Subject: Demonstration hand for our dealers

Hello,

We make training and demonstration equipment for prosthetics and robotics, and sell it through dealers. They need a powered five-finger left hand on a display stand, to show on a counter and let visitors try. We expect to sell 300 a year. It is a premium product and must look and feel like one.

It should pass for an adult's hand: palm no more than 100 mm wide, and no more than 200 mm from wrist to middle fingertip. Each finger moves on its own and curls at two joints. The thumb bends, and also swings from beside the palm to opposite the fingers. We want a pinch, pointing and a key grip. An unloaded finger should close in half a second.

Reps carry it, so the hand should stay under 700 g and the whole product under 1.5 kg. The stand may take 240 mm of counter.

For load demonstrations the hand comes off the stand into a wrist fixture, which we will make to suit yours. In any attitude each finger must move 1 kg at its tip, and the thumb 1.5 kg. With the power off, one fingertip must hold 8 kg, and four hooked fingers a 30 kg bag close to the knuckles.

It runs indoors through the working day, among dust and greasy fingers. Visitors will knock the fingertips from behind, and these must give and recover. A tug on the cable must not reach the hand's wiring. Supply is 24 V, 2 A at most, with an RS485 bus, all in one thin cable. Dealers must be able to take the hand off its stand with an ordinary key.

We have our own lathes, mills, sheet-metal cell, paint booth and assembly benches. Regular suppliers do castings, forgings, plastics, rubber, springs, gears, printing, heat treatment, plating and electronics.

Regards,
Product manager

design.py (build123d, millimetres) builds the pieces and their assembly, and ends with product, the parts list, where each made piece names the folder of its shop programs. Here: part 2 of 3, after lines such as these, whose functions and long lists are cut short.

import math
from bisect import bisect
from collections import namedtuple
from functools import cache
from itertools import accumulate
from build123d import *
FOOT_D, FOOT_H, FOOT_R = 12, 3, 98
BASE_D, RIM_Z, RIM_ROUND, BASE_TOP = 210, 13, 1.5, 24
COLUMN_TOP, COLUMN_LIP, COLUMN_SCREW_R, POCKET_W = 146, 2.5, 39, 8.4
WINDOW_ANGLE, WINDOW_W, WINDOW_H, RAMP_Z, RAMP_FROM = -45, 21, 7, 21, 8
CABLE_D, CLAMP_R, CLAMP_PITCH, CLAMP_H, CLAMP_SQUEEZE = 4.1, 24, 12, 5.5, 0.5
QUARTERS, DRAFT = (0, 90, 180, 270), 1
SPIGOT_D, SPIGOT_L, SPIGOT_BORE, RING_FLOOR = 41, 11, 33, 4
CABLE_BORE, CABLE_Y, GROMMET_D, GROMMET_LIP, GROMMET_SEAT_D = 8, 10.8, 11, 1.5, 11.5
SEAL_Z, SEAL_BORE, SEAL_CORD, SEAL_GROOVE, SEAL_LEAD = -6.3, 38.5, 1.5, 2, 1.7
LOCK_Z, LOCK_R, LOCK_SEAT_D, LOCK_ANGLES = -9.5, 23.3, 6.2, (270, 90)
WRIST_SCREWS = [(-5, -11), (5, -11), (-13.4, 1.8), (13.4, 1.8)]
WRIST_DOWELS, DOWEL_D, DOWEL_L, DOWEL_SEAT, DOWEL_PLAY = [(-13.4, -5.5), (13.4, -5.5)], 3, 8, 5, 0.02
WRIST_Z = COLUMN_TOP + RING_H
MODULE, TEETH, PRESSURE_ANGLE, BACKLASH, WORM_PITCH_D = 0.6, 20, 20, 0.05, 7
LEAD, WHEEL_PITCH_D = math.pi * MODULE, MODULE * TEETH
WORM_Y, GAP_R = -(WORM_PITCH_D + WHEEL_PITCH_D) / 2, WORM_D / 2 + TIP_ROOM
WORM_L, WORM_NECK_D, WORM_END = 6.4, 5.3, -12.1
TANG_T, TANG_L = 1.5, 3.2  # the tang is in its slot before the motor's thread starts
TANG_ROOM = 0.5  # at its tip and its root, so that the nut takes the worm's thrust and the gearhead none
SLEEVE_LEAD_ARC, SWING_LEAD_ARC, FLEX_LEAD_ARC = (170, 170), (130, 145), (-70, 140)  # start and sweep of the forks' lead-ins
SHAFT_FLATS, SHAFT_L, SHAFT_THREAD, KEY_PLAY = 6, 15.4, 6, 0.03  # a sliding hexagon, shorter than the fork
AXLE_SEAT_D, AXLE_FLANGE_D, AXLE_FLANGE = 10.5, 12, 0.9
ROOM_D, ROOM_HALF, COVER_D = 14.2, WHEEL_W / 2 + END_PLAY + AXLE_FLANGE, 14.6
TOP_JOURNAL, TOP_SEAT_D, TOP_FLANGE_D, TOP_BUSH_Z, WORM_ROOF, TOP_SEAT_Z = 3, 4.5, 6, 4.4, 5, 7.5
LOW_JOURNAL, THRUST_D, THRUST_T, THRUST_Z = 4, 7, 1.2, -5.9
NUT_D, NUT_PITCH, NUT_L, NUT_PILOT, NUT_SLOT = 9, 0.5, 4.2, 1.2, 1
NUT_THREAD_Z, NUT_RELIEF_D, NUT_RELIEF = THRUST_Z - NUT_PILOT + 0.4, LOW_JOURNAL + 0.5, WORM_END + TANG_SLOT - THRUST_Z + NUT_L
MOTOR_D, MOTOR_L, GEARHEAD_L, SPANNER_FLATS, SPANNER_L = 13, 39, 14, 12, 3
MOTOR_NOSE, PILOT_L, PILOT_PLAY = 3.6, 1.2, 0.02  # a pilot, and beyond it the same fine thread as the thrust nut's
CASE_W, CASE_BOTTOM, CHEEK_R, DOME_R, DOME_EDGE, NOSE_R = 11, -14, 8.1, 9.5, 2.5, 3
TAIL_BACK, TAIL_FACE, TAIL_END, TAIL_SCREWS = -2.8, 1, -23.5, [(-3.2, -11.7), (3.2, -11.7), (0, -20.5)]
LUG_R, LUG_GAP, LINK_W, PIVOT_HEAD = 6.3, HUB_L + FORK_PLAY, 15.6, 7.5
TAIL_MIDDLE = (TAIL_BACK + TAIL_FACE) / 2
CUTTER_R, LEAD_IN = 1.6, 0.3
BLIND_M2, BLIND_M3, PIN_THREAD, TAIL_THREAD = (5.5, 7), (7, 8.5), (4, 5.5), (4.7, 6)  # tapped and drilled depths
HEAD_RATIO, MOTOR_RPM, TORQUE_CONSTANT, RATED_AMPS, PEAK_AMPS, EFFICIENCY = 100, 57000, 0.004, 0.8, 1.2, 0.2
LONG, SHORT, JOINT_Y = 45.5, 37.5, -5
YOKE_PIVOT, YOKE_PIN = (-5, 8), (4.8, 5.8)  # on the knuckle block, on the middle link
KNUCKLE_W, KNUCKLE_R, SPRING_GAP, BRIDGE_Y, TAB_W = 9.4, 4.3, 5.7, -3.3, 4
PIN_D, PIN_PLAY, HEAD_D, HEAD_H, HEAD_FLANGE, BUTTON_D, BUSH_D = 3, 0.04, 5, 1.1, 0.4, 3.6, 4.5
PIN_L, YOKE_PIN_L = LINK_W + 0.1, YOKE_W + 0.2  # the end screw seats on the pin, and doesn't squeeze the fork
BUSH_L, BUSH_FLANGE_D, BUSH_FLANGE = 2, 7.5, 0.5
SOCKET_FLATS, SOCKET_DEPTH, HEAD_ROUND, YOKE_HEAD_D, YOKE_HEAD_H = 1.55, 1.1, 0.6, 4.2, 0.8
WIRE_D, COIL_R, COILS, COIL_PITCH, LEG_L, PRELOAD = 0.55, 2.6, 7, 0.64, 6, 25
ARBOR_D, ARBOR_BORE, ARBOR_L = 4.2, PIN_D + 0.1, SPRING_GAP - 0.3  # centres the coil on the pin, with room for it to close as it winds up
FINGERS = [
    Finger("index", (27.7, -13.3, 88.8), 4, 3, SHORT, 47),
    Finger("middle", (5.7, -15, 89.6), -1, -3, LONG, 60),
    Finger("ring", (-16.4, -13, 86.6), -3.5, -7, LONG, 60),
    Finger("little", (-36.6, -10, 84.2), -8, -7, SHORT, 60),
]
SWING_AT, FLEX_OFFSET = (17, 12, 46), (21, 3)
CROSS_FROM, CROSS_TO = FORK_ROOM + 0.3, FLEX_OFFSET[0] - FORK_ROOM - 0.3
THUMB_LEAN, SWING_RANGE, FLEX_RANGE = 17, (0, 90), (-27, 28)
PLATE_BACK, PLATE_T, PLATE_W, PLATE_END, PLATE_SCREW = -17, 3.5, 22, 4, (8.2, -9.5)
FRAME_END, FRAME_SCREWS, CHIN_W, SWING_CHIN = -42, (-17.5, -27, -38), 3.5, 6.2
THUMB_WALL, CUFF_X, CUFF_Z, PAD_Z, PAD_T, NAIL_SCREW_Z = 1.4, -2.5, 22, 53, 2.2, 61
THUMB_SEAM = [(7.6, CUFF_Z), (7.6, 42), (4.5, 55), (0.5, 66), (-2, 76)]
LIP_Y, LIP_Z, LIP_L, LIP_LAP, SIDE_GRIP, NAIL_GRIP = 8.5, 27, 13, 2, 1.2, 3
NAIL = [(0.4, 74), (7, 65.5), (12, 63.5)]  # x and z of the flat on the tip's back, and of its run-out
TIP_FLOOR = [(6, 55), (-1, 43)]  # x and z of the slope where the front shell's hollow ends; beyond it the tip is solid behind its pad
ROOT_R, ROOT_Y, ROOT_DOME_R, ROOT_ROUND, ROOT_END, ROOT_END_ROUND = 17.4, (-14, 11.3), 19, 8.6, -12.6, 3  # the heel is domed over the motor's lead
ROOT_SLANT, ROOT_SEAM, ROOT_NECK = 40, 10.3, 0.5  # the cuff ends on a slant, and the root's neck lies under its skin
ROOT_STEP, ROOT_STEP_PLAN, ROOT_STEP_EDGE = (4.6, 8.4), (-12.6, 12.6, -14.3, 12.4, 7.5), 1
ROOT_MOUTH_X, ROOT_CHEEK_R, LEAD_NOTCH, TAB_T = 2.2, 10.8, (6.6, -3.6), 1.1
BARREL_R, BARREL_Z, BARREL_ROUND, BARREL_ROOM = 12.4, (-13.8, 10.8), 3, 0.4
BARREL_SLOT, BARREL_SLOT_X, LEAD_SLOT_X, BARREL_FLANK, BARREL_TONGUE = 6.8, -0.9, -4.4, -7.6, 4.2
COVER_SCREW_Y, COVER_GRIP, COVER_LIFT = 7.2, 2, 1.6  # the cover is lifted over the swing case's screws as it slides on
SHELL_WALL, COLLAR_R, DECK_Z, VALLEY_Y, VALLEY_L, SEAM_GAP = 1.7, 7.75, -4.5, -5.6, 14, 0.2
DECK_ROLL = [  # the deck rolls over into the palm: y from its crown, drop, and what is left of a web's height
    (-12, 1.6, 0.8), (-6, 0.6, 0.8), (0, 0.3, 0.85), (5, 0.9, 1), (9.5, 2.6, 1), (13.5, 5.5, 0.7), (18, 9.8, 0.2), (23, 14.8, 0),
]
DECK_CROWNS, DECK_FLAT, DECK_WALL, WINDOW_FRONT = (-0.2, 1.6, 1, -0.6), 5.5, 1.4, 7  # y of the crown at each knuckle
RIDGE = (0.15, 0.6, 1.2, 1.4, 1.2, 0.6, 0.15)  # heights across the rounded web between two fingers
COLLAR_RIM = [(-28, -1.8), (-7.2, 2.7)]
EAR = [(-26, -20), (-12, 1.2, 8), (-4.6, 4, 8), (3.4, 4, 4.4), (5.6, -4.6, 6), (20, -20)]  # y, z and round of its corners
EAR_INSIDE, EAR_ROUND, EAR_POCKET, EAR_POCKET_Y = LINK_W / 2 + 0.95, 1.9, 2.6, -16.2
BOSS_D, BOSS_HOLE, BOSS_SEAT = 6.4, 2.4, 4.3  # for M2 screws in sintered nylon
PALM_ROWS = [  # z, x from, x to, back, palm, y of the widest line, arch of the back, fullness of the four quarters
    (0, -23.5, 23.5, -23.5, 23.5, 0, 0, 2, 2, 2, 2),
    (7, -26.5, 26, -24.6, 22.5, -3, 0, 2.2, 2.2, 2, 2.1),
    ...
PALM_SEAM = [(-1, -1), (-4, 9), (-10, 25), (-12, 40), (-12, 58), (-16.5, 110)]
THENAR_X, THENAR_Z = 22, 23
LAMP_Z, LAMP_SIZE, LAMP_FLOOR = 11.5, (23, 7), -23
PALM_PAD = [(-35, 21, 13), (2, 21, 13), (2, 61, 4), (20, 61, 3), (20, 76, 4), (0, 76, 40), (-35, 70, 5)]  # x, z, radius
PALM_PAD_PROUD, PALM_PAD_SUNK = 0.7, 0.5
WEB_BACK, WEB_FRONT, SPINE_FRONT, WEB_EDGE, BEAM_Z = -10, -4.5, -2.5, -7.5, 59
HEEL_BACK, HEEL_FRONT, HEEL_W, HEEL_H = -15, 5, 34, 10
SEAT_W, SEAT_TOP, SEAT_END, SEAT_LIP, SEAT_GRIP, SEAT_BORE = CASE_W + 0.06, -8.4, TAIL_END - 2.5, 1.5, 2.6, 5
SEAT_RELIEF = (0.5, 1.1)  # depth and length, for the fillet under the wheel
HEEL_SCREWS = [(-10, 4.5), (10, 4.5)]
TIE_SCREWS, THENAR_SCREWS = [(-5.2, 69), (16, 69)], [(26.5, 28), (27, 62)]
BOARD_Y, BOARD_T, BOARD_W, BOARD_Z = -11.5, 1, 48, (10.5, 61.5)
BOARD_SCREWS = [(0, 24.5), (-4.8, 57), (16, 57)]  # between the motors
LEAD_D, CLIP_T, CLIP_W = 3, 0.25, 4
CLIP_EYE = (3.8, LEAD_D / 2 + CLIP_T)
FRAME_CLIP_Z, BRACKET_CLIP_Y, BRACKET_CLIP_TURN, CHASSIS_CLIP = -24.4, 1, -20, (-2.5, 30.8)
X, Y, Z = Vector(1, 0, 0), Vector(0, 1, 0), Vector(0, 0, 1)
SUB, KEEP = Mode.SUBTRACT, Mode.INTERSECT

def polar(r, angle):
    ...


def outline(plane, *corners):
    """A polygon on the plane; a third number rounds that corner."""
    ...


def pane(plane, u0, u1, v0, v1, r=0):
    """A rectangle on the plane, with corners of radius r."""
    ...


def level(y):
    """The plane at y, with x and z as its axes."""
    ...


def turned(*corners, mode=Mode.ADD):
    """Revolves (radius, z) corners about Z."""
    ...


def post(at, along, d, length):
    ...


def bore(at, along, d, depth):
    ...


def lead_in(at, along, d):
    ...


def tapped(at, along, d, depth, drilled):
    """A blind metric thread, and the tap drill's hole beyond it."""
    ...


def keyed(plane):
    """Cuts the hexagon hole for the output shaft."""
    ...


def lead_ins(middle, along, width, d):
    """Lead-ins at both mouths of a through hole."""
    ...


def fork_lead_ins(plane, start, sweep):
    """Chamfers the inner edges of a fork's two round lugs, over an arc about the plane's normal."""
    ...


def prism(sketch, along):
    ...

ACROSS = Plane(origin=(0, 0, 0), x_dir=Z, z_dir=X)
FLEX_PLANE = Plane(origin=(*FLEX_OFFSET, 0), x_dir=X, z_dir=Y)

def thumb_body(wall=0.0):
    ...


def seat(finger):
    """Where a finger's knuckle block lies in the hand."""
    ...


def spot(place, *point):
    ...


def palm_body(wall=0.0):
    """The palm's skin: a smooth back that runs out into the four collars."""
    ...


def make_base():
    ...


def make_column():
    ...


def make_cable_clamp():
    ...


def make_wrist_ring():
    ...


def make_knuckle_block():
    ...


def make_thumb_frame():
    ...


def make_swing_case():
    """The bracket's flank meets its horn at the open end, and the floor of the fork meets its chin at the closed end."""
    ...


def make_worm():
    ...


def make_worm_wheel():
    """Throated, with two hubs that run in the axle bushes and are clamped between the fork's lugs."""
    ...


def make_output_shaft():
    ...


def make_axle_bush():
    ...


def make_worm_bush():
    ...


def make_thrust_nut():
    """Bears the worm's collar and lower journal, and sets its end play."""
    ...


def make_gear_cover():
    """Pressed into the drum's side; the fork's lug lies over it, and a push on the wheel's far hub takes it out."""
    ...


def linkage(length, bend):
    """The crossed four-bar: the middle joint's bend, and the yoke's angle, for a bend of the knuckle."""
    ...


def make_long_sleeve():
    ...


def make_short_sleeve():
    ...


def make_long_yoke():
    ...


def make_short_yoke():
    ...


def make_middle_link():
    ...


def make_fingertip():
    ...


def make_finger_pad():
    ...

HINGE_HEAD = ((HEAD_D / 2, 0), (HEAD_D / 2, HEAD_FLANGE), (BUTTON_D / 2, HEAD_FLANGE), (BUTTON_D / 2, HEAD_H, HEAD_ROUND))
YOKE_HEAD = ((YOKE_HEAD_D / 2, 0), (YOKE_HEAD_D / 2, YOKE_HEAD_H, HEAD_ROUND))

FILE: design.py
def headed_pin(length, head):
    """Tapped for its end screw; a key in the head's socket holds it while that is turned."""
    r, top = (PIN_D - PIN_PLAY) / 2, head[-1][1]
    with BuildPart() as pin:
        turned((0, -length), (r - 0.2, -length), (r, 0.2 - length), (r, 0), *head, (0, top))
        tapped(Z * -length, Z, 2, *PIN_THREAD)
        with BuildSketch(Plane.XY.offset(top)):
            RegularPolygon(SOCKET_FLATS / 2, 6, major_radius=False)
        extrude(amount=-SOCKET_DEPTH, mode=SUB)
        bore(Z * top, -Z, SOCKET_FLATS - 0.05, SOCKET_DEPTH + 0.4)
    return pin.part


def make_hinge_pin():
    return headed_pin(PIN_L, HINGE_HEAD)


def make_yoke_pin():
    return headed_pin(YOKE_PIN_L, YOKE_HEAD)


def spring_wrap(finger):
    """Where the coil starts, and the degrees that it runs through, with both legs lying on their walls."""
    lean = math.degrees(math.atan2(LEG_L, COIL_R) - math.acos((-BRIDGE_Y - WIRE_D / 2) / math.hypot(LEG_L, COIL_R)))
    return 180 - lean, 360 * COILS + linkage(finger.length, finger.bend)[0] - 2 * lean


def torsion_spring(finger):
    start, wrap = spring_wrap(finger)
    height = COIL_PITCH * wrap / 360
    coil = Pos(0, 0, -height / 2) * Rot(0, 0, start) * Edge.make_helix(COIL_PITCH, height, COIL_R, lefthand=True)
    halves = [coil.trim(k / (2 * COILS), (k + 1) / (2 * COILS)) for k in range(2 * COILS)]
    first, last = Edge.make_line(coil @ 0 - (coil % 0) * LEG_L, coil @ 0), Edge.make_line(coil @ 1, coil @ 1 + (coil % 1) * LEG_L)
    with BuildPart() as spring:
        with BuildSketch(Plane(origin=first @ 0, z_dir=first % 0)):
            Circle(WIRE_D / 2)
        sweep(path=Wire([first, *halves, last]))
    return spring.part


def make_finger_spring():
    return torsion_spring(FINGERS[1])


def make_index_spring():
    return torsion_spring(FINGERS[0])


def make_spring_arbor():
    with BuildPart() as arbor:
        Cylinder(ARBOR_D / 2, ARBOR_L)
        Hole(ARBOR_BORE / 2)
    return arbor.part


# ---------------------------------------------------------------- thumb


def make_thumb_bracket():
    """Two forks at right angles. Origin on the swing axis."""
    (reach, aside), half = FLEX_OFFSET, LINK_W / 2
    with BuildPart() as bracket:
        with BuildSketch():
            Circle(LUG_R)
            Polygon(polar(LUG_R, -75), (CROSS_FROM - 2, aside - half), (reach + 8, aside - half), (reach + 8, aside + half), (CROSS_FROM - 2, aside + half), polar(LUG_R, 118), align=None)
        extrude(amount=half, both=True)
        with BuildSketch(Plane.XZ):
            Polygon((-8, -half), (CROSS_TO, -half), (reach + 1, 0.1 - LUG_R), (reach + 1, LUG_R - 0.1), (CROSS_TO, half), (-8, half), align=None)
            with Locations((reach, 0)):
                Circle(LUG_R)
        extrude(amount=20, both=True, mode=KEEP)
        extrude(pane(Plane.XZ, -12, CROSS_FROM, -LUG_GAP / 2, LUG_GAP / 2), 20, both=True, mode=SUB)
        extrude(pane(Plane.XY, CROSS_TO, 40, aside - LUG_GAP / 2, aside + LUG_GAP / 2), 20, both=True, mode=SUB)
        for plane, arc in ((Plane.XY, SWING_LEAD_ARC), (FLEX_PLANE, FLEX_LEAD_ARC)):
            keyed(plane)
            fork_lead_ins(plane, *arc)
            lead_ins(plane.origin, plane.z_dir, LINK_W, SHAFT_FLATS)
        for y in (BRACKET_CLIP_Y, COVER_SCREW_Y):
            tapped((reach / 2, y, -half), Z, 2, *BLIND_M2)
    return bracket.part


def thumb_zone(*corners):
    return prism(outline(level(-30), *corners), Y * 60)


def behind_seam(gap=0.0):
    """All that lies on the back's side of the thumb's long seam."""
    seam = [(x + gap, z + gap) for x, z in THUMB_SEAM]
    return thumb_zone(seam[0], *[(*p, 40) for p in seam[1:-1]], seam[-1], (40, seam[-1][1]), (40, seam[0][1]))


def thumb_pad_zone():
    edge = [(x - 1.2, z) for x, z in THUMB_SEAM]
    return thumb_zone((-30, PAD_Z - 4), (edge[2][0] + 1, PAD_Z + 0.5, 2), (*edge[3], 40), edge[4], (-30, edge[4][1]))


def beyond_nail(wall=0.0):
    line = [(x - 1.3 * wall, z) for x, z in NAIL]
    return thumb_zone(*line, (30, line[-1][1]), (30, line[0][1]))


def thumb_opening():
    """Room for the bracket's cover, over the whole of the flexion."""
    return thumb_zone((2, -20), (2, 12.3), (-30, 19.5), (-30, -20))


def slant(height):
    """A plane parallel to the cuff's lower edge, at that height over the flexion axis."""
    return Plane.XY.rotated((0, ROOT_SLANT, 0)).offset(height)


def slanted_zone(low, high):
    return prism(pane(slant(low), -40, 40, -40, 40), slant(0).z_dir * (high - low))


def side_seat(z, lift=0.0):
    """Where a screw enters the frame's far side."""
    return Vector(-TAIL_MIDDLE, CASE_W / 2 + lift, -z)


def side_boss(at):
    """A boss on the thumb's far wall, for a screw into the frame."""
    add(post(at, Y, BOSS_D, 10) & thumb_body(THUMB_WALL / 2))
    bore(at, Y, BOSS_HOLE, 10)
    bore(at + Y * SIDE_GRIP, Y, BOSS_SEAT, 10)


SIDE_SEATS = [side_seat(z, 0 if k else 2 * TAB_T) for k, z in enumerate(FRAME_SCREWS)]
NAIL_SEAT = Vector(3, 0, NAIL_SCREW_Z)


def make_thumb_front():
    with BuildPart() as front:
        add(thumb_body())
        add(thumb_body(THUMB_WALL) & thumb_zone((-30, -20), (30, -20), (30, TIP_FLOOR[0][1]), *TIP_FLOOR, (-30, TIP_FLOOR[-1][1])), mode=SUB)
        add(behind_seam(), mode=SUB)
        add(thumb_zone((CUFF_X, -20), (40, -20), (40, CUFF_Z + SEAM_GAP), (CUFF_X, CUFF_Z + SEAM_GAP)), mode=SUB)
        add(thumb_opening(), mode=SUB)
        add(thumb_pad_zone() - thumb_body(PAD_T), mode=SUB)
        # Ribs that bear on the frame, the bed for frame and motor, and the screws' bosses
        for x, y, z0, z1 in ((0, -3, CUFF_Z + 0.3, PAD_Z - 3), (-2.7, 4, 15.5, CUFF_Z + 1)):
            add(prism(pane(Plane.XY.offset(z0), -10, x, y, 12), Z * (z1 - z0)) & thumb_body(THUMB_WALL / 2))
        for at in SIDE_SEATS[1:]:
            side_boss(at)
        extrude(pane(Plane.XY.offset(15), -TAIL_FACE, 5, -CASE_W / 2 - 0.3, CASE_W / 2), -FRAME_END - 14.7, mode=SUB)
        bore((-WORM_Y, 0, 15), Z, MOTOR_D + 0.8, MOTOR_L + 1)
        # A tab under the cuff's screw lifts root and cuff clear of the motor as they slide on
        at = side_seat(FRAME_SCREWS[0])
        extrude(pane(level(at.Y), -4, at.X + BOSS_D / 2, at.Z - 2.4, at.Z + BOSS_D / 2, 1), TAB_T, dir=Y)
        bore(at, Y, BOSS_HOLE, TAB_T)
        add(post(NAIL_SEAT, -X, 6, 4))
        bore(NAIL_SEAT, X, BOSS_D + 2 * SEAM_GAP, 4)
        # The screw for the back shell lies under the pad
        bore(NAIL_SEAT, -X, BOSS_HOLE, 12)
        bore(NAIL_SEAT - X * NAIL_GRIP, -X, BOSS_SEAT, 12)
    return front.part


def make_thumb_back():
    with BuildPart() as back:
        add(thumb_body())
        add(behind_seam(SEAM_GAP), mode=KEEP)
        add(thumb_body(THUMB_WALL) - beyond_nail(THUMB_WALL), mode=SUB)
        # Two lips inside the front shell, a tab under the cuff, and a screw boss
        for side in (-1, 1):
            for reach, wall in ((SEAM_GAP, THUMB_WALL / 2), (-LIP_LAP, THUMB_WALL + SEAM_GAP)):
                lip = pane(Plane.XY.offset(LIP_Z), THUMB_SEAM[0][0] + reach, THUMB_SEAM[0][0] + 3, side * LIP_Y, side * 14)
                add(prism(lip, Z * LIP_L) & thumb_body(wall))
        add(prism(pane(Plane.XY.offset(CUFF_Z + 0.5), 16.4, 25, -3, 3), Z * 3) & thumb_body(THUMB_WALL / 2))
        extrude(pane(Plane.XY.offset(CUFF_Z - 3), 16.4, 17.9, -3, 3), 4)
        add(post(NAIL_SEAT, X, BOSS_D, 12) & thumb_body(THUMB_WALL / 2))
        add(beyond_nail(), mode=SUB)
        bore(NAIL_SEAT, X, 3, 4.5)
    return back.part


def make_thumb_cuff():
    with BuildPart() as cuff:
        add(thumb_body())
        add(thumb_zone((CUFF_X + SEAM_GAP, -20), (40, -20), (40, CUFF_Z), (CUFF_X + SEAM_GAP, CUFF_Z)), mode=KEEP)
        add(thumb_body(THUMB_WALL), mode=SUB)
        add(slanted_zone(-30, ROOT_SEAM), mode=SUB)
        side_boss(SIDE_SEATS[0])
    return cuff.part


def make_thumb_pad():
    with BuildPart() as pad:
        add(thumb_body())
        add(thumb_pad_zone(), mode=KEEP)
        add(thumb_body(PAD_T), mode=SUB)
    return pad.part


def heel(wall=0.0):
    """The thumb's end, turned about the flexion axis and flattened under the frame's nose."""
    r, near, far, dome_r = ROOT_R - wall, ROOT_Y[0] + wall, ROOT_Y[1] - wall, ROOT_DOME_R - wall
    with BuildPart() as ball:
        with BuildSketch() as half:
            with Locations((0, near + dome_r)):
                Circle(dome_r)
            add(pane(Plane.XY, -r, 0, near - 1, far), mode=KEEP)
            fillet(half.vertices().group_by(Axis.X)[0], ROOT_ROUND - wall)
        revolve(axis=Axis.Y)
        split(bisect_by=Plane.XY.offset(ROOT_END + wall))
        fillet(ball.faces().filter_by(Plane.XY).edges(), ROOT_END_ROUND - wall)
    return ball.part


def root_step():
    """The rounded band that stands out at both sides, between heel and neck."""
    low, high = ROOT_STEP
    with BuildPart() as band:
        extrude(pane(slant(low), *ROOT_STEP_PLAN), high - low)
        fillet(band.edges().filter_by(slant(0)), ROOT_STEP_EDGE)
    return band.part


def make_thumb_root():
    """Neck, step and heel under the cuff. Its cheeks straddle the bracket's cover, and the motor's lead crosses the axis behind one of them."""
    gap, edge, at = BARREL_R - FLEX_OFFSET[1] + BARREL_ROOM, CUFF_X + SEAM_GAP, side_seat(FRAME_SCREWS[0], TAB_T)
    mouth = thumb_zone((edge, 30), (edge, 0), (ROOT_MOUTH_X, 0), (ROOT_MOUTH_X, -30), (-30, -30), (-30, 30))
    mouth += prism(pane(Plane.XY.offset(-8), -10, LEAD_NOTCH[0], -20, LEAD_NOTCH[1], 2), Z * -10)
    ledge = ROOT_STEP[1] - THUMB_WALL
    with BuildPart() as root:
        add([heel() & slanted_zone(-30, ROOT_STEP[1]), root_step(), thumb_body(ROOT_NECK) & slanted_zone(ledge, ROOT_SEAM - SEAM_GAP)])
        add([heel(THUMB_WALL) & slanted_zone(-30, ledge), thumb_body(THUMB_WALL) & slanted_zone(ledge, 30)], mode=SUB)
        # A tab under the cuff's screw
        add(prism(pane(level(at.Y), edge, at.X + BOSS_D / 2, 0, 20), Y * 10) & slanted_zone(ledge, ROOT_SEAM - SEAM_GAP) & thumb_body(THUMB_WALL / 2))
        add(prism(pane(level(at.Y), edge, at.X + BOSS_D / 2, 0, at.Z + BOSS_D / 2, 3), Y * TAB_T) & slanted_zone(ledge, 30))
        bore((0, 0, 0), Y, LINK_W + 1.8, gap)
        bore(at, Y, BOSS_HOLE, TAB_T)
        add(mouth - [post(Y * side * gap, Y * side, 2 * ROOT_CHEEK_R, 10) for side in (-1, 1)], mode=SUB)
    return root.part


def barrel(wall=0.0):
    """The drum about the swing axis, drawn out to the end of the bracket's web."""
    (low, high), end = BARREL_Z, CROSS_TO + 5
    corner = Vector(CROSS_TO, BARREL_FLANK)
    flank = math.degrees(math.atan2(corner.Y, corner.X) - math.acos(BARREL_R / corner.length))
    with BuildPart() as drum:
        with BuildSketch(Plane.XY.offset(low + wall)):
            with BuildLine():
                arc = CenterArc((0, 0), BARREL_R - wall, 90, 270 + flank)
                Polyline(arc @ 1, arc @ 1 + (arc % 1) * BARREL_R, (end, BARREL_R - wall), arc @ 0)
            make_face()
        extrude(amount=high - low - 2 * wall)
        fillet(drum.edges().filter_by(Plane.XY), BARREL_ROUND - wall)
        split(bisect_by=Plane.YZ.offset(CROSS_TO), keep=Keep.BOTTOM)
    return drum.part


COVER_SCREW = Vector(FLEX_OFFSET[0] / 2, COVER_SCREW_Y, -LINK_W / 2)


def make_bracket_cover():
    """A drum that fills the palm's window at every swing. The thumb's lead runs in it, under the bracket."""
    shelf, aside = -BARREL_SLOT - THUMB_WALL, LUG_R + COVER_LIFT + 0.3
    notch = outline(Plane.XY.offset(shelf), (20, -aside), (20, 20), (BARREL_SLOT_X - 2, 20), (BARREL_SLOT_X - 2, LUG_R + 0.3), (-LUG_R - BARREL_ROOM, 4.4, 4), (-LUG_R - BARREL_ROOM, -aside, 5))
    with BuildPart() as cover:
        add(barrel())
        extrude(pane(level(BARREL_R), 5, CROSS_TO + BARREL_TONGUE, -LINK_W / 2, LINK_W / 2, 2.5), THUMB_WALL, dir=-Y)
        add(barrel(THUMB_WALL) & (prism(notch, Z * 20) + post(Z * shelf, -Z, 50, 10)), mode=SUB)
        # Slots for the swing case with its motor, for the bracket's lugs, and for the lead
        extrude(pane(Plane.XZ, -20, BARREL_SLOT_X, -BARREL_SLOT, BARREL_SLOT, 1.5), 20, both=True, mode=SUB)
        for start, half, depth in ((-20, BARREL_SLOT, 20), (0, -shelf, aside), (CROSS_FROM, -shelf, 20)):
            extrude(pane(Plane.XZ, start, 20, -half, half), depth, mode=SUB)
        extrude(pane(Plane.XZ, -20, LEAD_SLOT_X, BARREL_Z[0] + THUMB_WALL, shelf, 1.5), 20, both=True, mode=SUB)
        add(prism(pane(Plane(COVER_SCREW), -BOSS_D / 2, 10, -BOSS_D / 2, 10, 3), Z * -10) & barrel(THUMB_WALL / 2))
        bore(COVER_SCREW, -Z, BOSS_HOLE, 15)
        extrude(pane(Plane(COVER_SCREW - Z * COVER_GRIP), -BOSS_SEAT / 2, 10, -BOSS_SEAT / 2, BOSS_SEAT / 2, 2.1), -10, mode=SUB)
    return cover.part


# ---------------------------------------------------------------- palm


def make_chassis():
    """Open toward the little finger, where the board slides out with its sockets."""
    edge = [(-HEEL_W / 2, 0), (HEEL_W / 2, 0), (HEEL_W / 2, 17, 4), (30.5, 28, 3), (30.5, BEAM_Z + 1), (-20, BEAM_Z + 1), (-20, BEAM_Z),
            (WEB_EDGE, BEAM_Z, 3.1), (WEB_EDGE, HEEL_H, 3.1), (-HEEL_W / 2, HEEL_H)]
    flat = lambda f, x, z: tuple(spot(seat(f), x, TAIL_FACE, z))[::2]
    beam = [(-38.5, BEAM_Z), (31.5, BEAM_Z), flat(FINGERS[0], 7, TAIL_END), *[flat(f, x, SEAT_TOP) for f in FINGERS for x in (7, -7)], flat(FINGERS[-1], -7, TAIL_END)]
    with BuildPart() as chassis:
        extrude(outline(level(WEB_BACK), *edge), WEB_FRONT - WEB_BACK, dir=Y)
        extrude(outline(level(WEB_BACK), *beam), WEB_FRONT - WEB_BACK, dir=Y)
        extrude(pane(level(WEB_BACK), WEB_EDGE, HEEL_W / 2, 0, 28), SPINE_FRONT - WEB_BACK, dir=Y)
        extrude(pane(level(HEEL_BACK), -13, 13, 0, HEEL_H), WEB_BACK - HEEL_BACK, dir=Y)
        extrude(pane(level(WEB_BACK), -HEEL_W / 2, HEEL_W / 2, 0, HEEL_H), HEEL_FRONT - WEB_BACK, dir=Y)
        # A channel locates each knuckle block
        for f in FINGERS:
            lip = f.knuckle[1] + TAIL_FACE - SEAT_LIP
            extrude(outline(level(lip), *[flat(f, x, z) for x, z in ((-7, SEAT_TOP), (7, SEAT_TOP), (7, TAIL_END), (-7, TAIL_END))]), WEB_BACK - lip, dir=Y)
            add(seat(f) * prism(pane(level(TAIL_FACE), -SEAT_W / 2, SEAT_W / 2, SEAT_END, 0, 2.1), Y * -6), mode=SUB)
            add(seat(f) * prism(pane(level(TAIL_FACE + SEAT_RELIEF[0]), -SEAT_W, SEAT_W, SEAT_TOP - SEAT_RELIEF[1], 0), Y * -6), mode=SUB)
            for x, z in TAIL_SCREWS:
                add(seat(f) * post((x, 0, z), Y, 2.7, 12), mode=SUB)
                add(seat(f) * post((x, TAIL_FACE + SEAT_GRIP, z), Y, SEAT_BORE, 12), mode=SUB)
        for x, z in BOARD_SCREWS:
            add(post((x, BOARD_Y, z), Y, 4.5, WEB_BACK - BOARD_Y))
        for x, z in HEEL_SCREWS:
            tapped((x, HEEL_BACK, z), Y, 2, *BLIND_M2)
            tapped((x, HEEL_FRONT, z), -Y, 2, *BLIND_M2)
        for x, z in (*BOARD_SCREWS, *THENAR_SCREWS, CHASSIS_CLIP):
            bore((x, HEEL_BACK, z), Y, 2, 15)
        for x, z in TIE_SCREWS:
            bore((x, HEEL_BACK, z), Y, 2.4, 15)
        for at in WRIST_SCREWS:
            tapped((*at, 0), Z, 3, *BLIND_M3)
        for at in WRIST_DOWELS:
            bore((*at, 0), Z, DOWEL_D, DOWEL_SEAT)
            bore((*at, 0), Z, DOWEL_D - 0.2, DOWEL_SEAT + 1)
            lead_in((*at, 0), Z, DOWEL_D)
        # Seat of the swing case
        x, _, z = SWING_AT
        extrude(pane(level(SWING_AT[1] + PLATE_BACK), x + CASE_BOTTOM - 2.2, x + PLATE_END + 2.2, z - PLATE_W / 2 - 0.03, z + PLATE_W / 2 + 0.03, 2.1), 1, dir=Y, mode=SUB)
        for side in (-1, 1):
            bore((x + PLATE_SCREW[1], WEB_BACK, z + side * PLATE_SCREW[0]), Y, 2.5, WEB_FRONT - WEB_BACK)
    return chassis.part


def board_outline(margin=0.0):
    low, high, half = BOARD_Z[0] + margin, BOARD_Z[1] - margin, BOARD_W / 2 - margin
    return [(2 - half, low), (half - 2, low), (half, low + 4), (half, high), (-half, high), (-half, low + 4)]


def motor_nets(n):
    """The pins of a motor's plug: three phases, the Hall sensors' supply, and their three signals."""
    return [f"M{n}_U", f"M{n}_V", f"M{n}_W", "GND", "+3V3", f"M{n}_A", f"M{n}_B", f"M{n}_C"]


def make_controller():
    """The bare board. Its x is the hand's x, its y the hand's z."""
    with BuildPart() as board:
        extrude(outline(Plane.XY, *board_outline()), BOARD_T)
        with Locations(*BOARD_SCREWS):
            Hole(1.1)
    return board.part


WINDOW_HALF = LINK_W / 2 + 0.35


def along_knuckles(*corners, ends=WINDOW_HALF):
    """A side view (y, z), carried across all four knuckles."""
    wires = []
    for f in FINGERS:
        for x in (ends if f is FINGERS[0] else WINDOW_HALF, -ends if f is FINGERS[-1] else -WINDOW_HALF):
            wires.append(Wire.make_polygon([spot(seat(f), x, y, z) for y, z in corners]))
    return Solid.make_loft(wires, ruled=True)


def deck_arc(finger, x, rise):
    """Points on the deck's roll, lifted by a web's height or sunk by a wall's thickness."""
    line = [Vector(x, DECK_CROWNS[FINGERS.index(finger)] + y, DECK_Z - drop) for y, drop, _ in DECK_ROLL]
    normals = [X.cross(b - a).normalized() for a, b in zip(line[:1] + line, line[1:] + line[-1:])]
    return [spot(seat(finger), *(p + n * min(rise, rise * row[2]))) for p, n, row in zip(line, normals, DECK_ROLL)]


def over_deck(wall=0.0):
    """All that lies over the deck, or over its underside."""
    arcs = [deck_arc(FINGERS[0], x, -wall) for x in (17, 13, 9)]
    for finger, beside in zip(FINGERS, FINGERS[1:] + [None]):
        arcs += [deck_arc(finger, DECK_FLAT * k, -wall) for k in (1, 0.6, 0, -0.6, -1)]
        for k, rise in enumerate(RIDGE if beside else (), 1):
            t, rise = k / (len(RIDGE) + 1), -wall or rise
            pairs = zip(deck_arc(finger, -DECK_FLAT, rise), deck_arc(beside, DECK_FLAT, rise))
            arcs.append([a + (b - a) * (t * t * (3 - 2 * t)) + X * (b - a).X * t * (1 - t) * (1 - 2 * t) for a, b in pairs])
    arcs += [deck_arc(FINGERS[-1], -x, -wall) for x in (9, 13, 17)]
    sections = []
    for arc in arcs:
        behind, ahead = arc[0] - Y * 20, arc[-1] + Y * 20
        frame = Wire.make_polygon([arc[-1], ahead, ahead + Z * 50, behind + Z * 40, behind, arc[0]], close=False)
        sections.append(Wire([Edge.make_spline(arc, parameters=list(range(len(arc)))), *frame.edges()]))
    return Solid.make_loft(sections)

def ear(finger, side):
    """Covers the pivot at one side of the hand."""
    flank = PALM_ROWS[-1][2 if side > 0 else 1] + side * 0.1
    with BuildPart() as lobe:
        add(seat(finger) * prism(outline(Plane.YZ.offset(side * EAR_INSIDE), *EAR), X * side * 12))
        split(bisect_by=Plane((flank, 0, 0), z_dir=X * -side))
        fillet(lobe.faces().filter_by(Axis.X).edges(), EAR_ROUND)
    return lobe.part


@cache
def palm_shell():
    """The whole hollow skin of the palm, from which its three shells are cut."""
    sides, floor = ((FINGERS[0], 1), (FINGERS[-1], -1)), Plane.XY.offset(-11.5)
    with BuildPart() as above:
        add(along_knuckles(*COLLAR_RIM, (-6.6, DECK_Z), (-6.6, -20), (26, -20), (26, 22), (-28, 22), ends=16))
        add([ear(f, side) for f, side in sides], mode=SUB)
        add(over_deck(), mode=KEEP)
    with BuildPart() as shell:
        add(palm_body())
        add(palm_body(SHELL_WALL) - (over_deck(DECK_WALL) & along_knuckles((-8.1, -20), (26, -20), (26, 20), (-8.1, 20), ends=16)), mode=SUB)
        add([above.part, prism(pane(Plane.XY.offset(SEAM_GAP), -40, 40, -40, 40), Z * -8)], mode=SUB)
        add([seat(f) * prism(pane(Plane.YZ, EAR_POCKET_Y - f.knuckle[1], EAR_POCKET, -EAR_POCKET, EAR_POCKET, 1.8), X * side * (EAR_INSIDE + 0.75)) for f, side in sides], mode=SUB)
        # Windows for the lugs and the knuckle blocks, flared so that the shells draw off along Y
        for f, crown in zip(FINGERS, DECK_CROWNS):
            flare, neck, front = -0.21 * f.roll, CASE_W / 2 + 0.25, crown + WINDOW_FRONT
            half = lambda side: [(side * neck, WORM_Y), (side * (neck + 0.5), -6.8), (side * (WINDOW_HALF + max(side * flare, 0)), -6.8), (side * WINDOW_HALF, 4.4), (side * WINDOW_HALF, front, 1.6)]
            add(seat(f) * prism(outline(floor, *half(1), *half(-1)[::-1]), Z * 17.5), mode=SUB)
    return shell.part


def back_zone(gap=0.0):
    """All that lies behind the seam between back and palm."""
    seam = [(y + gap, z) for y, z in PALM_SEAM]
    behind = prism(outline(Plane.YZ.offset(-60), seam[0], *[(*p, 30) for p in seam[1:-1]], seam[-1], (-50, seam[-1][1]), (-50, seam[0][1])), X * 120)
    low = SEAT_TOP + 0.6 + gap
    return behind - along_knuckles((gap - 6.2, low), (26, low), (26, 20), (gap - 6.2, 20), ends=CASE_W / 2)


def shell_boss(at, along, grip):
    """A boss from the chassis to the skin, counterbored for an M2 screw."""
    add(post(at, along, BOSS_D, 30) & palm_body(SHELL_WALL / 2))
    bore(at, along, BOSS_HOLE, 30)
    bore(Vector(at) + along * grip, along, BOSS_SEAT, 30)


def lamp_outline(y, more=0.0):
    with BuildSketch(level(y)) as sketch:
        with Locations((0, LAMP_Z)):
            SlotOverall(LAMP_SIZE[0] + 2 * more, LAMP_SIZE[1] + 2 * more)
    return sketch.sketch


def make_back_shell():
    with BuildPart() as back:
        add(palm_shell())
        add(back_zone(), mode=KEEP)
        add(prism(lamp_outline(LAMP_FLOOR + 1.2, 1.2), Y * -10) & palm_body(SHELL_WALL / 2))
        for x, z in HEEL_SCREWS:
            shell_boss((x, HEEL_BACK, z), -Y, 2)
        add([seat(f) * post((0, WORM_Y, CASE_BOTTOM + SEAM_GAP), -Z, MOTOR_D + 2 * SEAM_GAP, MOTOR_L + 2 * SEAM_GAP) for f in FINGERS], mode=SUB)
        add(seat(FINGERS[-1]) * post((0, WORM_Y, CASE_BOTTOM), Z, CASE_W + 2 * SEAM_GAP, -CASE_BOTTOM), mode=SUB)
        extrude(lamp_outline(LAMP_FLOOR, SEAM_GAP), 10, dir=-Y, mode=SUB)
        bore((0, LAMP_FLOOR + 2, LAMP_Z + 1), -Y, 4, 3)
        for x, z in TIE_SCREWS:
            add(post((x, WEB_BACK, z), -Y, 5.8, 30) & palm_body(SHELL_WALL / 2))
            bore((x, WEB_BACK, z), -Y, 3, 5)
    return back.part


def make_status_window():
    with BuildPart() as window:
        extrude(lamp_outline(LAMP_FLOOR), 10, dir=-Y)
        add(palm_body(), mode=KEEP)
    return window.part


def thenar_zone(gap=0.0):
    return prism(pane(level(-30), THENAR_X + gap, 70, THENAR_Z + gap, 120, 3), Y * 60)


@cache
def palm_side():
    """The palm's side of the skin, with the window for the bracket's cover."""
    (x, _, z), half = SWING_AT, BARREL_R + BARREL_ROOM
    with BuildPart() as side:
        add(palm_shell())
        add(back_zone(SEAM_GAP), mode=SUB)
        extrude(pane(level(-6), x - half, x + half + 1.3, z + BARREL_Z[0] - BARREL_ROOM, z + BARREL_Z[1] + BARREL_ROOM, BARREL_ROUND + BARREL_ROOM), 30, dir=Y, mode=SUB)
    return side.part


def palm_pad_zone(more=0.0):
    """The pad runs up to the deck's roll and across the palm, where a handle presses."""
    with BuildSketch(level(WEB_FRONT - 1)) as plan:
        add(outline(Plane.XY, *PALM_PAD))
        if more:
            offset(amount=more)
    return prism(plan.sketch, Y * 30)


def palm_pad_holes():
    return [post((x, WEB_FRONT - 2, z), Y, BOSS_SEAT + 0.4, 35) for x, z in TIE_SCREWS]


def make_palm_shell():
    with BuildPart() as palm:
        add(palm_side())
        add(thenar_zone(), mode=SUB)
        for x, z in HEEL_SCREWS:
            shell_boss((x, HEEL_FRONT, z), Y, 2)
        for x, z in TIE_SCREWS:
            shell_boss((x, WEB_FRONT, z), Y, 3.5)
        add(palm_pad_zone(SEAM_GAP) - palm_body(PALM_PAD_SUNK), mode=SUB)
    return palm.part


def make_thenar_shell():
    with BuildPart() as thenar:
        add(palm_side())
        add(thenar_zone(SEAM_GAP), mode=KEEP)
        for x, z in THENAR_SCREWS:
            shell_boss((x, WEB_FRONT, z), Y, 3)
    return thenar.part


def make_palm_pad():
    with BuildPart() as pad:
        add(palm_pad_zone())
        add(palm_body(-PALM_PAD_PROUD), mode=KEEP)
        add([palm_body(PALM_PAD_SUNK), *palm_pad_holes()], mode=SUB)
    return pad.part


# ---------------------------------------------------------------- bought parts


def make_gearmotor():
    """Brushless motor with Hall sensors, and a three-stage planetary head with a threaded nose; the lead leaves the middle of the end cap.

    Origin on the face, which is screwed home with 1.5 N m and threadlocker. A stalled grip's 0.35 N m turns it tighter.
    """
    pilot, nose, hollow = (NUT_D - PILOT_PLAY) / 2, NUT_D / 2, WORM_END - CASE_BOTTOM - TANG_ROOM
    with BuildPart() as motor:
        turned((0, -MOTOR_L), (MOTOR_D / 2, -MOTOR_L, 0.8), (MOTOR_D / 2, 0), (pilot, 0), (pilot, PILOT_L), (nose, PILOT_L), (nose, MOTOR_NOSE - LEAD_IN),
               (nose - LEAD_IN, MOTOR_NOSE), (NUT_RELIEF_D / 2, MOTOR_NOSE), (NUT_RELIEF_D / 2, hollow), (1.52, hollow), (1.52, -5), (0, -5))
        with BuildSketch():
            Circle(MOTOR_D)
            RegularPolygon(SPANNER_FLATS / 2, 6, major_radius=False, mode=SUB)
        extrude(amount=-SPANNER_L, mode=SUB)
        revolve(pane(Plane.XZ, MOTOR_D / 2 - 0.2, MOTOR_D, -GEARHEAD_L - 0.2, -GEARHEAD_L + 0.2), Axis.Z, mode=SUB)
    return motor.part


def make_motor_shaft():
    root, half = WORM_END - CASE_BOTTOM - TANG_ROOM, TANG_T / 2 - 0.02
    tang = [(2, -5), (2, root), (half, root), (half, root + TANG_L - LEAD_IN), (half - LEAD_IN, root + TANG_L)]
    with BuildPart() as shaft:
        add(post((0, 0, -4.95), Z, 3, 12))
        extrude(outline(Plane.YZ, *tang, *[(-y, z) for y, z in tang[::-1]]), 2, both=True, mode=KEEP)
    return shaft.part


def make_dowel():
    with BuildPart() as dowel:
        add(post((0, 0, 0), Z, DOWEL_D, DOWEL_L))
        chamfer(dowel.edges().filter_by(GeomType.CIRCLE), LEAD_IN)
    return dowel.part


@cache
def screw(d, length, key, *head):
    """A socket screw; head is its (radius, z) outline from the bearing face up."""
    top = head[-1][1]
    with BuildPart() as part:
        turned((0, -length), (0.38 * d, -length), (d / 2, 0.12 * d - length), (d / 2, 0), *head, (0, top))
        with BuildSketch(Plane.XY.offset(top)):
            RegularPolygon(key / 2, 6, major_radius=False)
        extrude(amount=-0.6 * top, mode=SUB)
    return part.part


def cap_screw(d, length):
    head, key = {2: (3.8, 1.5), 2.5: (4.5, 2), 3: (5.5, 2.5)}[d]
    return screw(d, length, key, (head / 2, 0), (head / 2, d, 0.1 * d))


def button_screw(d, length):
    return screw(d, length, {3: 2, 4: 2.5}[d], (0.95 * d, 0), (0.95 * d, 0.1 * d), (0.75 * d, 0.42 * d, 0.5 * d), (0.42 * d, 0.55 * d))


@cache
def tube(inside, outside, length):
    with BuildPart() as part:
        add(post((0, 0, 0), -Z, outside, length))
        Hole(inside / 2)
    return part.part


@cache
def make_bush():
    with BuildPart() as bush:
        add([post((0, 0, BUSH_FLANGE), -Z, BUSH_D, BUSH_L), post((0, 0, 0), Z, BUSH_FLANGE_D, BUSH_FLANGE)])
        Hole(PIN_D / 2)
    return bush.part


def make_lead_clip():
    """A P-clip for the thumb's lead, which runs along X."""
    eye = (-CLIP_W / 2, *CLIP_EYE)
    with BuildPart() as clip:
        extrude(outline(Plane.XY, (-CLIP_W / 2, CLIP_EYE[0]), (-CLIP_W / 2, -2, 1.9), (CLIP_W / 2, -2, 1.9), (CLIP_W / 2, CLIP_EYE[0])), 2 * CLIP_T)
        add(post(eye, X, LEAD_D + 2 * CLIP_T, CLIP_W))
        bore(eye, X, LEAD_D, CLIP_W)
        Hole(1.1)
    return clip.part


def make_foot():
    with BuildPart() as foot:
        turned((0, 0), (FOOT_D / 2, 0), (0.42 * FOOT_D, -FOOT_H), (0, -FOOT_H))
    return foot.part


def make_grommet():
    bore_r, neck, lip, end = CABLE_D / 2, CABLE_BORE / 2, GROMMET_D / 2, -RING_FLOOR - GROMMET_LIP
    with BuildPart() as grommet:
        turned((bore_r, 0), (lip, 0, 1), (lip, -GROMMET_LIP), (neck, -GROMMET_LIP), (neck, -RING_FLOOR), (lip, -RING_FLOOR), (lip, end, 1), (bore_r, end))
    return grommet.part


def make_wrist_seal():
    with BuildPart() as seal:
        Torus((SEAL_BORE + SEAL_CORD) / 2, SEAL_CORD / 2)
    return seal.part


# ---------------------------------------------------------------- places


def facing(at, along):
    return Plane(origin=at, z_dir=along).location


def way(place, v):
    return spot(place, *v) - place.position


HAND = Pos(0, 0, WRIST_Z)
CLAMP = Rot(0, 0, WINDOW_ANGLE) * Pos(CLAMP_R, 0, RAMP_Z)
BRACKET = HAND * Pos(SWING_AT)
ROOT = BRACKET * Pos(*FLEX_OFFSET)
THUMB = ROOT * Rot(0, THUMB_LEAN, 0)

# The six drives: four fingers, thumb swing, thumb flexion
CASES = [HAND * seat(f) for f in FINGERS] + [BRACKET * Rot(0, 90, 0), THUMB * Plane(origin=(0, 0, 0), x_dir=-Y, z_dir=-Z).location]
BENDS = [f.bend for f in FINGERS] + [0, 90 - THUMB_LEAN]
OUTPUTS = [case * Rot(-bend, 0, 0) for case, bend in zip(CASES, BENDS)]
WORMS = [case * Pos(0, WORM_Y, 0) * Rot(0, 0, 270 - TEETH * bend) for case, bend in zip(CASES, BENDS)]
MOTORS = [case * Pos(0, WORM_Y, CASE_BOTTOM) for case in CASES]

JOINTS = [output * Pos(0, JOINT_Y, f.length) for output, f in zip(OUTPUTS, FINGERS)]
TIPS = [joint * Rot(-linkage(f.length, f.bend)[0], 0, 0) for joint, f in zip(JOINTS, FINGERS)]
YOKES = [case * Pos(0, *YOKE_PIVOT) * Rot(-linkage(f.length, f.bend)[1], 0, 0) for case, f in zip(CASES, FINGERS)]
CLIPS = [
    THUMB * Plane((-TAIL_MIDDLE, -CASE_W / 2, -FRAME_CLIP_Z), x_dir=-Z, z_dir=-Y).location,
    BRACKET * Plane((FLEX_OFFSET[0] / 2, BRACKET_CLIP_Y, -LINK_W / 2), x_dir=polar(1, BRACKET_CLIP_TURN), z_dir=-Z).location,
    HAND * Plane((CHASSIS_CLIP[0], WEB_FRONT, CHASSIS_CLIP[1]), x_dir=-X, z_dir=Y).location,
]
PINS = JOINTS + [tip * Pos(0, *YOKE_PIN) for tip in TIPS]


def both_sides(places, half, inward=False):
    """Two places on the X axis of each, facing outward or inward."""
    return [place * facing(X * side * half, X * (-side if inward else side)) for place in places for side in (1, -1)]


if __name__ == "__main__":
    block, worm, wheel, shaft, cover = make_knuckle_block(), make_worm(), make_worm_wheel(), make_output_shaft(), make_gear_cover()
    axle_bush, worm_bush, thrust_nut, arbor, dowel = make_axle_bush(), make_worm_bush(), make_thrust_nut(), make_spring_arbor(), make_dowel()
    long_sleeve, short_sleeve, long_yoke, short_yoke = make_long_sleeve(), make_short_sleeve(), make_long_yoke(), make_short_yoke()
    link, fingertip, finger_pad, spring, lead_clip = make_middle_link(), make_fingertip(), make_finger_pad(), make_finger_spring(), make_lead_clip()
    pin, yoke_pin, motor, motor_shaft, foot = make_hinge_pin(), make_yoke_pin(), make_gearmotor(), make_motor_shaft(), make_foot()
    pivot_screw = screw(2.5, 5, 1.5, (PIVOT_HEAD / 2, 0), (PIVOT_HEAD / 2, 0.6), (2.3, 0.7), (1.9, 1.4, 0.6))
    pin_screw, yoke_screw = screw(2, 3, 1.3, *HINGE_HEAD), screw(2, 3, 1.3, *YOKE_HEAD)
    shell_screws = [
        *[HAND * facing((x, HEEL_BACK - 2, z), -Y) for x, z in HEEL_SCREWS],
        *[HAND * facing((x, HEEL_FRONT + 2, z), Y) for x, z in HEEL_SCREWS],
        *[HAND * facing((x, WEB_FRONT + 3, z), Y) for x, z in THENAR_SCREWS],
        *[THUMB * facing(at + Y * SIDE_GRIP, Y) for at in SIDE_SEATS[1:]],
        THUMB * facing(NAIL_SEAT - X * NAIL_GRIP, -X),
        BRACKET * facing(COVER_SCREW - Z * COVER_GRIP, -Z),
    ]
    assembly = Compound(children=[
        Location() * make_base(),  # Base-1
        *[Pos(*polar(FOOT_R, a + 45), FOOT_H) * foot for a in QUARTERS],  # Foot
        CLAMP * make_cable_clamp(),  # Cable clamp-1
        *[CLAMP * Pos(0, side * CLAMP_PITCH / 2, CLAMP_H) * button_screw(3, 10) for side in (-1, 1)],  # Clamp screw
        Pos(0, 0, BASE_TOP) * make_column(),  # Column-1
        *[Pos(*polar(COLUMN_SCREW_R, a), BASE_TOP + COLUMN_LIP) * button_screw(4, 10) for a in QUARTERS],  # Column screw
        HAND * make_wrist_ring(),  # Wrist ring-1
        HAND * Pos(0, 0, SEAL_Z) * make_wrist_seal(),  # Wrist seal-1
        HAND * Pos(0, CABLE_Y) * make_grommet(),  # Grommet-1
        *[HAND * facing((*polar(LOCK_R, a), LOCK_Z), polar(1, a)) * button_screw(3, 8) for a in LOCK_ANGLES],  # Lock screw
        *[HAND * facing((*at, -RING_FLOOR), -Z) * cap_screw(3, 10) for at in WRIST_SCREWS],  # Wrist screw
        *[HAND * Pos(*at, DOWEL_SEAT - DOWEL_L) * dowel for at in WRIST_DOWELS],  # Wrist dowel
        HAND * make_chassis(),  # Chassis-1
        HAND * level(BOARD_Y).location * make_controller(),  # Controller-1
        *[HAND * facing((x, BOARD_Y - BOARD_T, z), -Y) * cap_screw(2, 4) for x, z in BOARD_SCREWS],  # Board screw
        *[case * block for case in CASES[:4]],  # Knuckle block
        *[case * facing((x, TAIL_FACE + SEAT_GRIP, z), Y) * cap_screw(2.5, 6) for case in CASES[:4] for x, z in TAIL_SCREWS],  # Block screw
        CASES[4] * make_swing_case(),  # Swing case-1
        *[CASES[4] * facing((side * PLATE_SCREW[0], PLATE_BACK + PLATE_T, PLATE_SCREW[1]), Y) * cap_screw(2.5, 8) for side in (-1, 1)],  # Case screw
        CASES[5] * make_thumb_frame(),  # Thumb frame-1
        *[place * motor for place in MOTORS],  # Gearmotor
        *[place * Pos(0, 0, CASE_BOTTOM) * motor_shaft for place in WORMS],  # Gearmotor shaft
        *[place * worm for place in WORMS],  # Worm
        *[case * Pos(0, WORM_Y, TOP_BUSH_Z) * worm_bush for case in CASES],  # Worm bush
        *[case * Pos(0, WORM_Y, THRUST_Z) * thrust_nut for case in CASES],  # Thrust nut
        *[place * axle_bush for place in both_sides(CASES, ROOM_HALF - AXLE_FLANGE)],  # Axle bush
        *[place * Plane.YZ.location * wheel for place in OUTPUTS],  # Worm wheel
        *[place * ACROSS.location * shaft for place in OUTPUTS],  # Output shaft
        *[place * pivot_screw for place in both_sides(OUTPUTS, LINK_W / 2)],  # Pivot screw
        *[case * facing(X * -ROOM_HALF, -X) * cover for case in CASES],  # Gear cover
        *[place * long_sleeve for place in OUTPUTS[1:3]],  # Long sleeve
        *[place * short_sleeve for place in OUTPUTS[0:4:3]],  # Short sleeve
        *[place * long_yoke for place in YOKES[1:3]],  # Long yoke
        *[place * short_yoke for place in YOKES[0:4:3]],  # Short yoke
        *[place * facing(X * YOKE_PIN_L / 2, X) * yoke_pin for place in YOKES],  # Yoke pin
        *[place * facing(X * -YOKE_PIN_L / 2, -X) * yoke_screw for place in YOKES],  # Yoke screw
        JOINTS[0] * Plane.YZ.location * make_index_spring(),  # Index spring-1
        *[place * Plane.YZ.location * spring for place in JOINTS[1:]],  # Finger spring
        *[place * Plane.YZ.location * arbor for place in JOINTS],  # Spring arbor
        *[place * link for place in TIPS],  # Middle link
        *[place * make_bush() for place in both_sides(TIPS, KNUCKLE_W / 2)],  # Bush
        *[place * fingertip for place in TIPS],  # Fingertip
        *[place * finger_pad for place in TIPS],  # Finger pad
        *[place * facing(X * LINK_W / 2, X) * pin for place in PINS],  # Hinge pin
        *[place * facing(X * (LINK_W / 2 - PIN_L), -X) * pin_screw for place in PINS],  # Pin screw
        BRACKET * make_thumb_bracket(),  # Thumb bracket-1
        BRACKET * make_bracket_cover(),  # Bracket cover-1
        THUMB * make_thumb_root(),  # Thumb root-1
        THUMB * make_thumb_cuff(),  # Thumb cuff-1
        THUMB * make_thumb_front(),  # Thumb front-1
        THUMB * make_thumb_back(),  # Thumb back-1
        THUMB * make_thumb_pad(),  # Thumb pad-1
        HAND * make_back_shell(),  # Back shell-1
        HAND * make_status_window(),  # Status window-1
        HAND * make_palm_shell(),  # Palm shell-1
        HAND * make_thenar_shell(),  # Thenar shell-1
        HAND * make_palm_pad(),  # Palm pad-1
        *[HAND * facing((x, WEB_BACK, z), Y) * tube(2, 3, 3) for x, z in TIE_SCREWS],  # Shell insert
        THUMB * facing(NAIL_SEAT, -X) * tube(2, 3, 3),  # Shell insert-3
        *[HAND * facing((x, WEB_FRONT + 3.5, z), Y) * cap_screw(2, 12) for x, z in TIE_SCREWS],  # Tie screw
        *[place * cap_screw(2, 6) for place in shell_screws],  # Shell screw
        THUMB * facing(SIDE_SEATS[0] + Y * SIDE_GRIP, Y) * cap_screw(2, 8),  # Cuff screw-1
        *[place * lead_clip for place in CLIPS],  # Lead clip
        *[place * Pos(0, 0, 2 * CLIP_T) * cap_screw(2, 4) for place in CLIPS],  # Clip screw
    ])

    # ------------------------------------------------------------ product

    def made(folder, material, finish):
        return {"folder": folder, "material": material, "finish": finish}

    def thread(male, d, pitch, start, end):
        return {"male": male, "d": d, "pitch": pitch, "from": start, "to": end}

    def copies(name, *numbers):
        return [f"{name}-{n}" for n in numbers]

    def put(what, along, travel=30):
        return {"put": [what] if isinstance(what, str) else what, "from": along, "travel": travel}

    ALLOY, HARDENED, ANODISED, SHELL_GREY, STAND_GREY = "aluminium 7075-T6", "stainless steel 420", "#a4a7ab aluminium", "#85857c paint", "#98979b paint"
    GEAR_STEEL, DARK = "case-hardening steel 16MnCr5", "#3c3d40 aluminium"
    nut_thread = thread(False, NUT_D, NUT_PITCH, (0, WORM_Y, CASE_BOTTOM + PILOT_L), (0, WORM_Y, NUT_THREAD_Z))
    pieces = {
        "Base": made("base", "aluminium 6061-T6", STAND_GREY),
        "Cable clamp": made("cable_clamp", "PA12", "black plastic"),
        "Column": made("column", "ABS", "#78777b paint"),
        "Wrist ring": made("wrist_ring", ALLOY, "polished aluminium"),
        "Chassis": made("chassis", ALLOY, DARK),
        "Controller": made("controller", "FR4", "green plastic"),
        "Knuckle block": made("knuckle_block", ALLOY, ANODISED) | {"threads": [nut_thread]},
        "Swing case": made("swing_case", ALLOY, DARK) | {"threads": [nut_thread]},
        "Thumb frame": made("thumb_frame", ALLOY, DARK) | {"threads": [nut_thread]},
        "Worm": made("worm", GEAR_STEEL, "blackened steel"),
        "Worm wheel": made("worm_wheel", GEAR_STEEL, "polished steel"),
        "Worm bush": made("worm_bush", "phosphor bronze", "bronze"),
        "Axle bush": made("axle_bush", "phosphor bronze", "bronze"),
        "Thrust nut": made("thrust_nut", "phosphor bronze", "bronze") | {"threads": [thread(True, NUT_D, NUT_PITCH, (0, 0, -NUT_PILOT), (0, 0, -NUT_L))]},
        "Output shaft": made("output_shaft", HARDENED, "stainless steel"),
        "Gear cover": made("gear_cover", ALLOY, ANODISED),
        "Long sleeve": made("long_sleeve", ALLOY, ANODISED),
        "Short sleeve": made("short_sleeve", ALLOY, ANODISED),
        "Long yoke": made("long_yoke", HARDENED, "stainless steel"),
        "Short yoke": made("short_yoke", HARDENED, "stainless steel"),
        "Yoke pin": made("yoke_pin", HARDENED, "stainless steel"),
        "Index spring": made("index_spring", "stainless spring steel 301", "stainless steel") | {"flexible": True},
        "Finger spring": made("finger_spring", "stainless spring steel 301", "stainless steel") | {"flexible": True},
        "Spring arbor": made("spring_arbor", "acetal (POM)", "black plastic"),
        "Middle link": made("middle_link", ALLOY, ANODISED),
        "Fingertip": made("fingertip", "PA6-GF30", "#3d393c plastic"),
        "Finger pad": made("finger_pad", "rubber NBR", "#353336 rubber"),
        "Hinge pin": made("hinge_pin", HARDENED, "stainless steel"),
        "Thumb bracket": made("thumb_bracket", ALLOY, DARK),
        "Bracket cover": made("bracket_cover", "PA12", SHELL_GREY),
        "Thumb root": made("thumb_root", "PA12", "#74736b paint"),
        "Thumb cuff": made("thumb_cuff", "PA12", SHELL_GREY),
        "Thumb front": made("thumb_front", "PA12", SHELL_GREY),
        "Thumb back": made("thumb_back", "PA12", SHELL_GREY),
        "Thumb pad": made("thumb_pad", "rubber NBR", "#868482 rubber"),
        "Back shell": made("back_shell", "PA12", SHELL_GREY),
        "Status window": made("status_window", "resin", "#63635e plastic"),
        "Palm shell": made("palm_shell", "PA12", SHELL_GREY),
        "Thenar shell": made("thenar_shell", "PA12", SHELL_GREY),
        "Palm pad": made("palm_pad", "rubber NBR", "#5a5957 rubber"),
        "Foot": {"bought": "FOOT 12x3"},
        "Shell insert": {"bought": "INSERT M2x3"},
        "Clamp screw": {"bought": "ISO7380 M3x10"},
        "Column screw": {"bought": "ISO7380 M4x10", "finish": "stainless steel"},
        "Lock screw": {"bought": "ISO7380 M3x8", "finish": "stainless steel"},
        "Wrist screw": {"bought": "ISO4762 M3x10"},
        "Wrist dowel": {"bought": "ISO2338 3x8"},
        "Board screw": {"bought": "ISO4762 M2x4"},
        "Block screw": {"bought": "ISO4762 M2.5x6"},
        "Case screw": {"bought": "ISO4762 M2.5x8"},
        "Tie screw": {"bought": "ISO4762 M2x12"},
        "Shell screw": {"bought": "ISO4762 M2x6"},
        "Cuff screw": {"bought": "ISO4762 M2x8"},
        "Clip screw": {"bought": "ISO4762 M2x4"},
        "Lead clip": {"bought": "P-clip for 3 mm cable, stainless", "material": "stainless steel 304", "finish": "stainless steel"},
        "Wrist seal": {"bought": "ORING 38.5x1.5", "material": "rubber NBR"},
        "Grommet": {"bought": "cable grommet 4x8x11, for a 2.5 mm wall", "material": "rubber NBR", "finish": "black rubber"},
        "Pivot screw": {"bought": f"flanged button head screw M2.5x5, A2, with a {PIVOT_HEAD} mm flange", "material": "stainless steel 304", "finish": "stainless steel", "threads": [thread(True, 2.5, 0.45, (0, 0, 0), (0, 0, -5))]},
        "Pin screw": {"bought": "flanged button head screw M2x3, A2", "material": "stainless steel 304", "finish": "stainless steel", "threads": [thread(True, 2, 0.4, (0, 0, 0), (0, 0, -3))]},
        "Yoke screw": {"bought": "wafer head screw M2x3, A2", "material": "stainless steel 304", "finish": "stainless steel", "threads": [thread(True, 2, 0.4, (0, 0, 0), (0, 0, -3))]},
        "Bush": {"bought": "flanged plain bearing bush GFM-0304-02, 3x4.5x2", "material": "PA6-GF30", "finish": "dark grey plastic"},
    }
    unit = f"brushless DC gear motor 13 mm {HEAD_RATIO}:1, 24 V 15 W, {MOTOR_RPM} rpm, with Hall sensors"
    pieces["Gearmotor"] = {"bought": unit, "finish": "stainless steel", "grams": 28, "threads": [thread(True, NUT_D, NUT_PITCH, (0, 0, PILOT_L), (0, 0, MOTOR_NOSE))]}
    pieces["Gearmotor shaft"] = {"bought": unit, "finish": "stainless steel", "grams": 0.5}

    AXES = [f.name for f in FINGERS] + ["thumb swing", "thumb flexion"]
    HOUSINGS = copies("Knuckle block", 1, 2, 3, 4) + ["Swing case-1", "Thumb frame-1"]
    GEARMOTORS = [(f"Gearmotor-{n}", f"Gearmotor shaft-{n}") for n in range(1, 7)]
    SIZES = [("Short", 1), ("Long", 1), ("Long", 2), ("Short", 2)]
    SPRINGS = ["Index spring-1"] + copies("Finger spring", 1, 2, 3)
    bodies = {
        "palm": ["Base-1", "Chassis-1"],
        "thumb bracket": ["Thumb bracket-1", "Bracket cover-1", "Shell screw-10", "Lead clip-2", "Clip screw-2"],
        "thumb": ["Thumb root-1", "Thumb cuff-1", "Cuff screw-1", "Thumb front-1", "Thumb back-1", "Thumb pad-1", "Shell insert-3", *copies("Shell screw", 7, 8, 9), "Lead clip-1", "Clip screw-1"],
    }
    # Threads into metal take medium threadlocker, the thrust nuts and gearmotors too; each gear room is packed with MoS2 grease
    joins = [
        *[[name, "Base-1", "glue"] for name in copies("Foot", 1, 2, 3, 4)],
        *[[name, "Chassis-1", "press"] for name in copies("Wrist dowel", 1, 2)],
        *[[insert, "Back shell-1", "press"] for insert in copies("Shell insert", 1, 2)],
        ["Shell insert-3", "Thumb back-1", "press"],
        ["Status window-1", "Back shell-1", "glue"],
        ["Palm pad-1", "Palm shell-1", "glue"],
        ["Thumb pad-1", "Thumb front-1", "glue"],
    ]
    fingers_open = {f.name: -f.bend for f in FINGERS}
    # Thumb and fingers share their room: the controller opens the fingers before the thumb sweeps its whole range.
    # Each drive finds its zero at a quarter of its current, on a stop just past the open end; a finger's is the sleeve's necks on the yoke's fork.
    joints = [
        {"name": "thumb swing", "type": "hinge", "on": "palm", "moves": "thumb bracket", "at": BRACKET.position, "axis": Z, "range": SWING_RANGE, "after": fingers_open},
        {"name": "thumb flexion", "type": "hinge", "on": "thumb bracket", "moves": "thumb", "at": THUMB.position, "axis": -Y, "range": FLEX_RANGE,
         "after": fingers_open | {"thumb swing": 80}},
    ]
    loops, springs, couples, drives, finger_steps = [], [], [], [], []

    def drive_steps(n):
        """The wheel goes into its housing from the side; the worm is screwed in past it, and nut and motor are screwed in behind."""
        down, across, worm_at = way(CASES[n - 1], -Z), way(CASES[n - 1], X), WORMS[n - 1].position
        return [
            {"put": [HOUSINGS[n - 1]]}, put(f"Worm bush-{n}", down), put(f"Axle bush-{2 * n - 1}", -across, 15), put(f"Worm wheel-{n}", -across, 15),
            {"group": f"cover {n}", "steps": [{"put": [f"Gear cover-{n}"]}, put(f"Axle bush-{2 * n}", across, 6)]}, put(f"@cover {n}", -across, 10),
            put(f"Worm-{n}", down, 22) | {"lead": LEAD, "at": worm_at}, put(f"Thrust nut-{n}", down, 12),
            put(list(GEARMOTORS[n - 1]), down, 40),
        ]

    def shaft_steps(n):
        across = way(CASES[n - 1], X)
        return [put(f"Output shaft-{n}", across), put(f"Pivot screw-{2 * n - 1}", across, 12), put(f"Pivot screw-{2 * n}", -across, 12)]
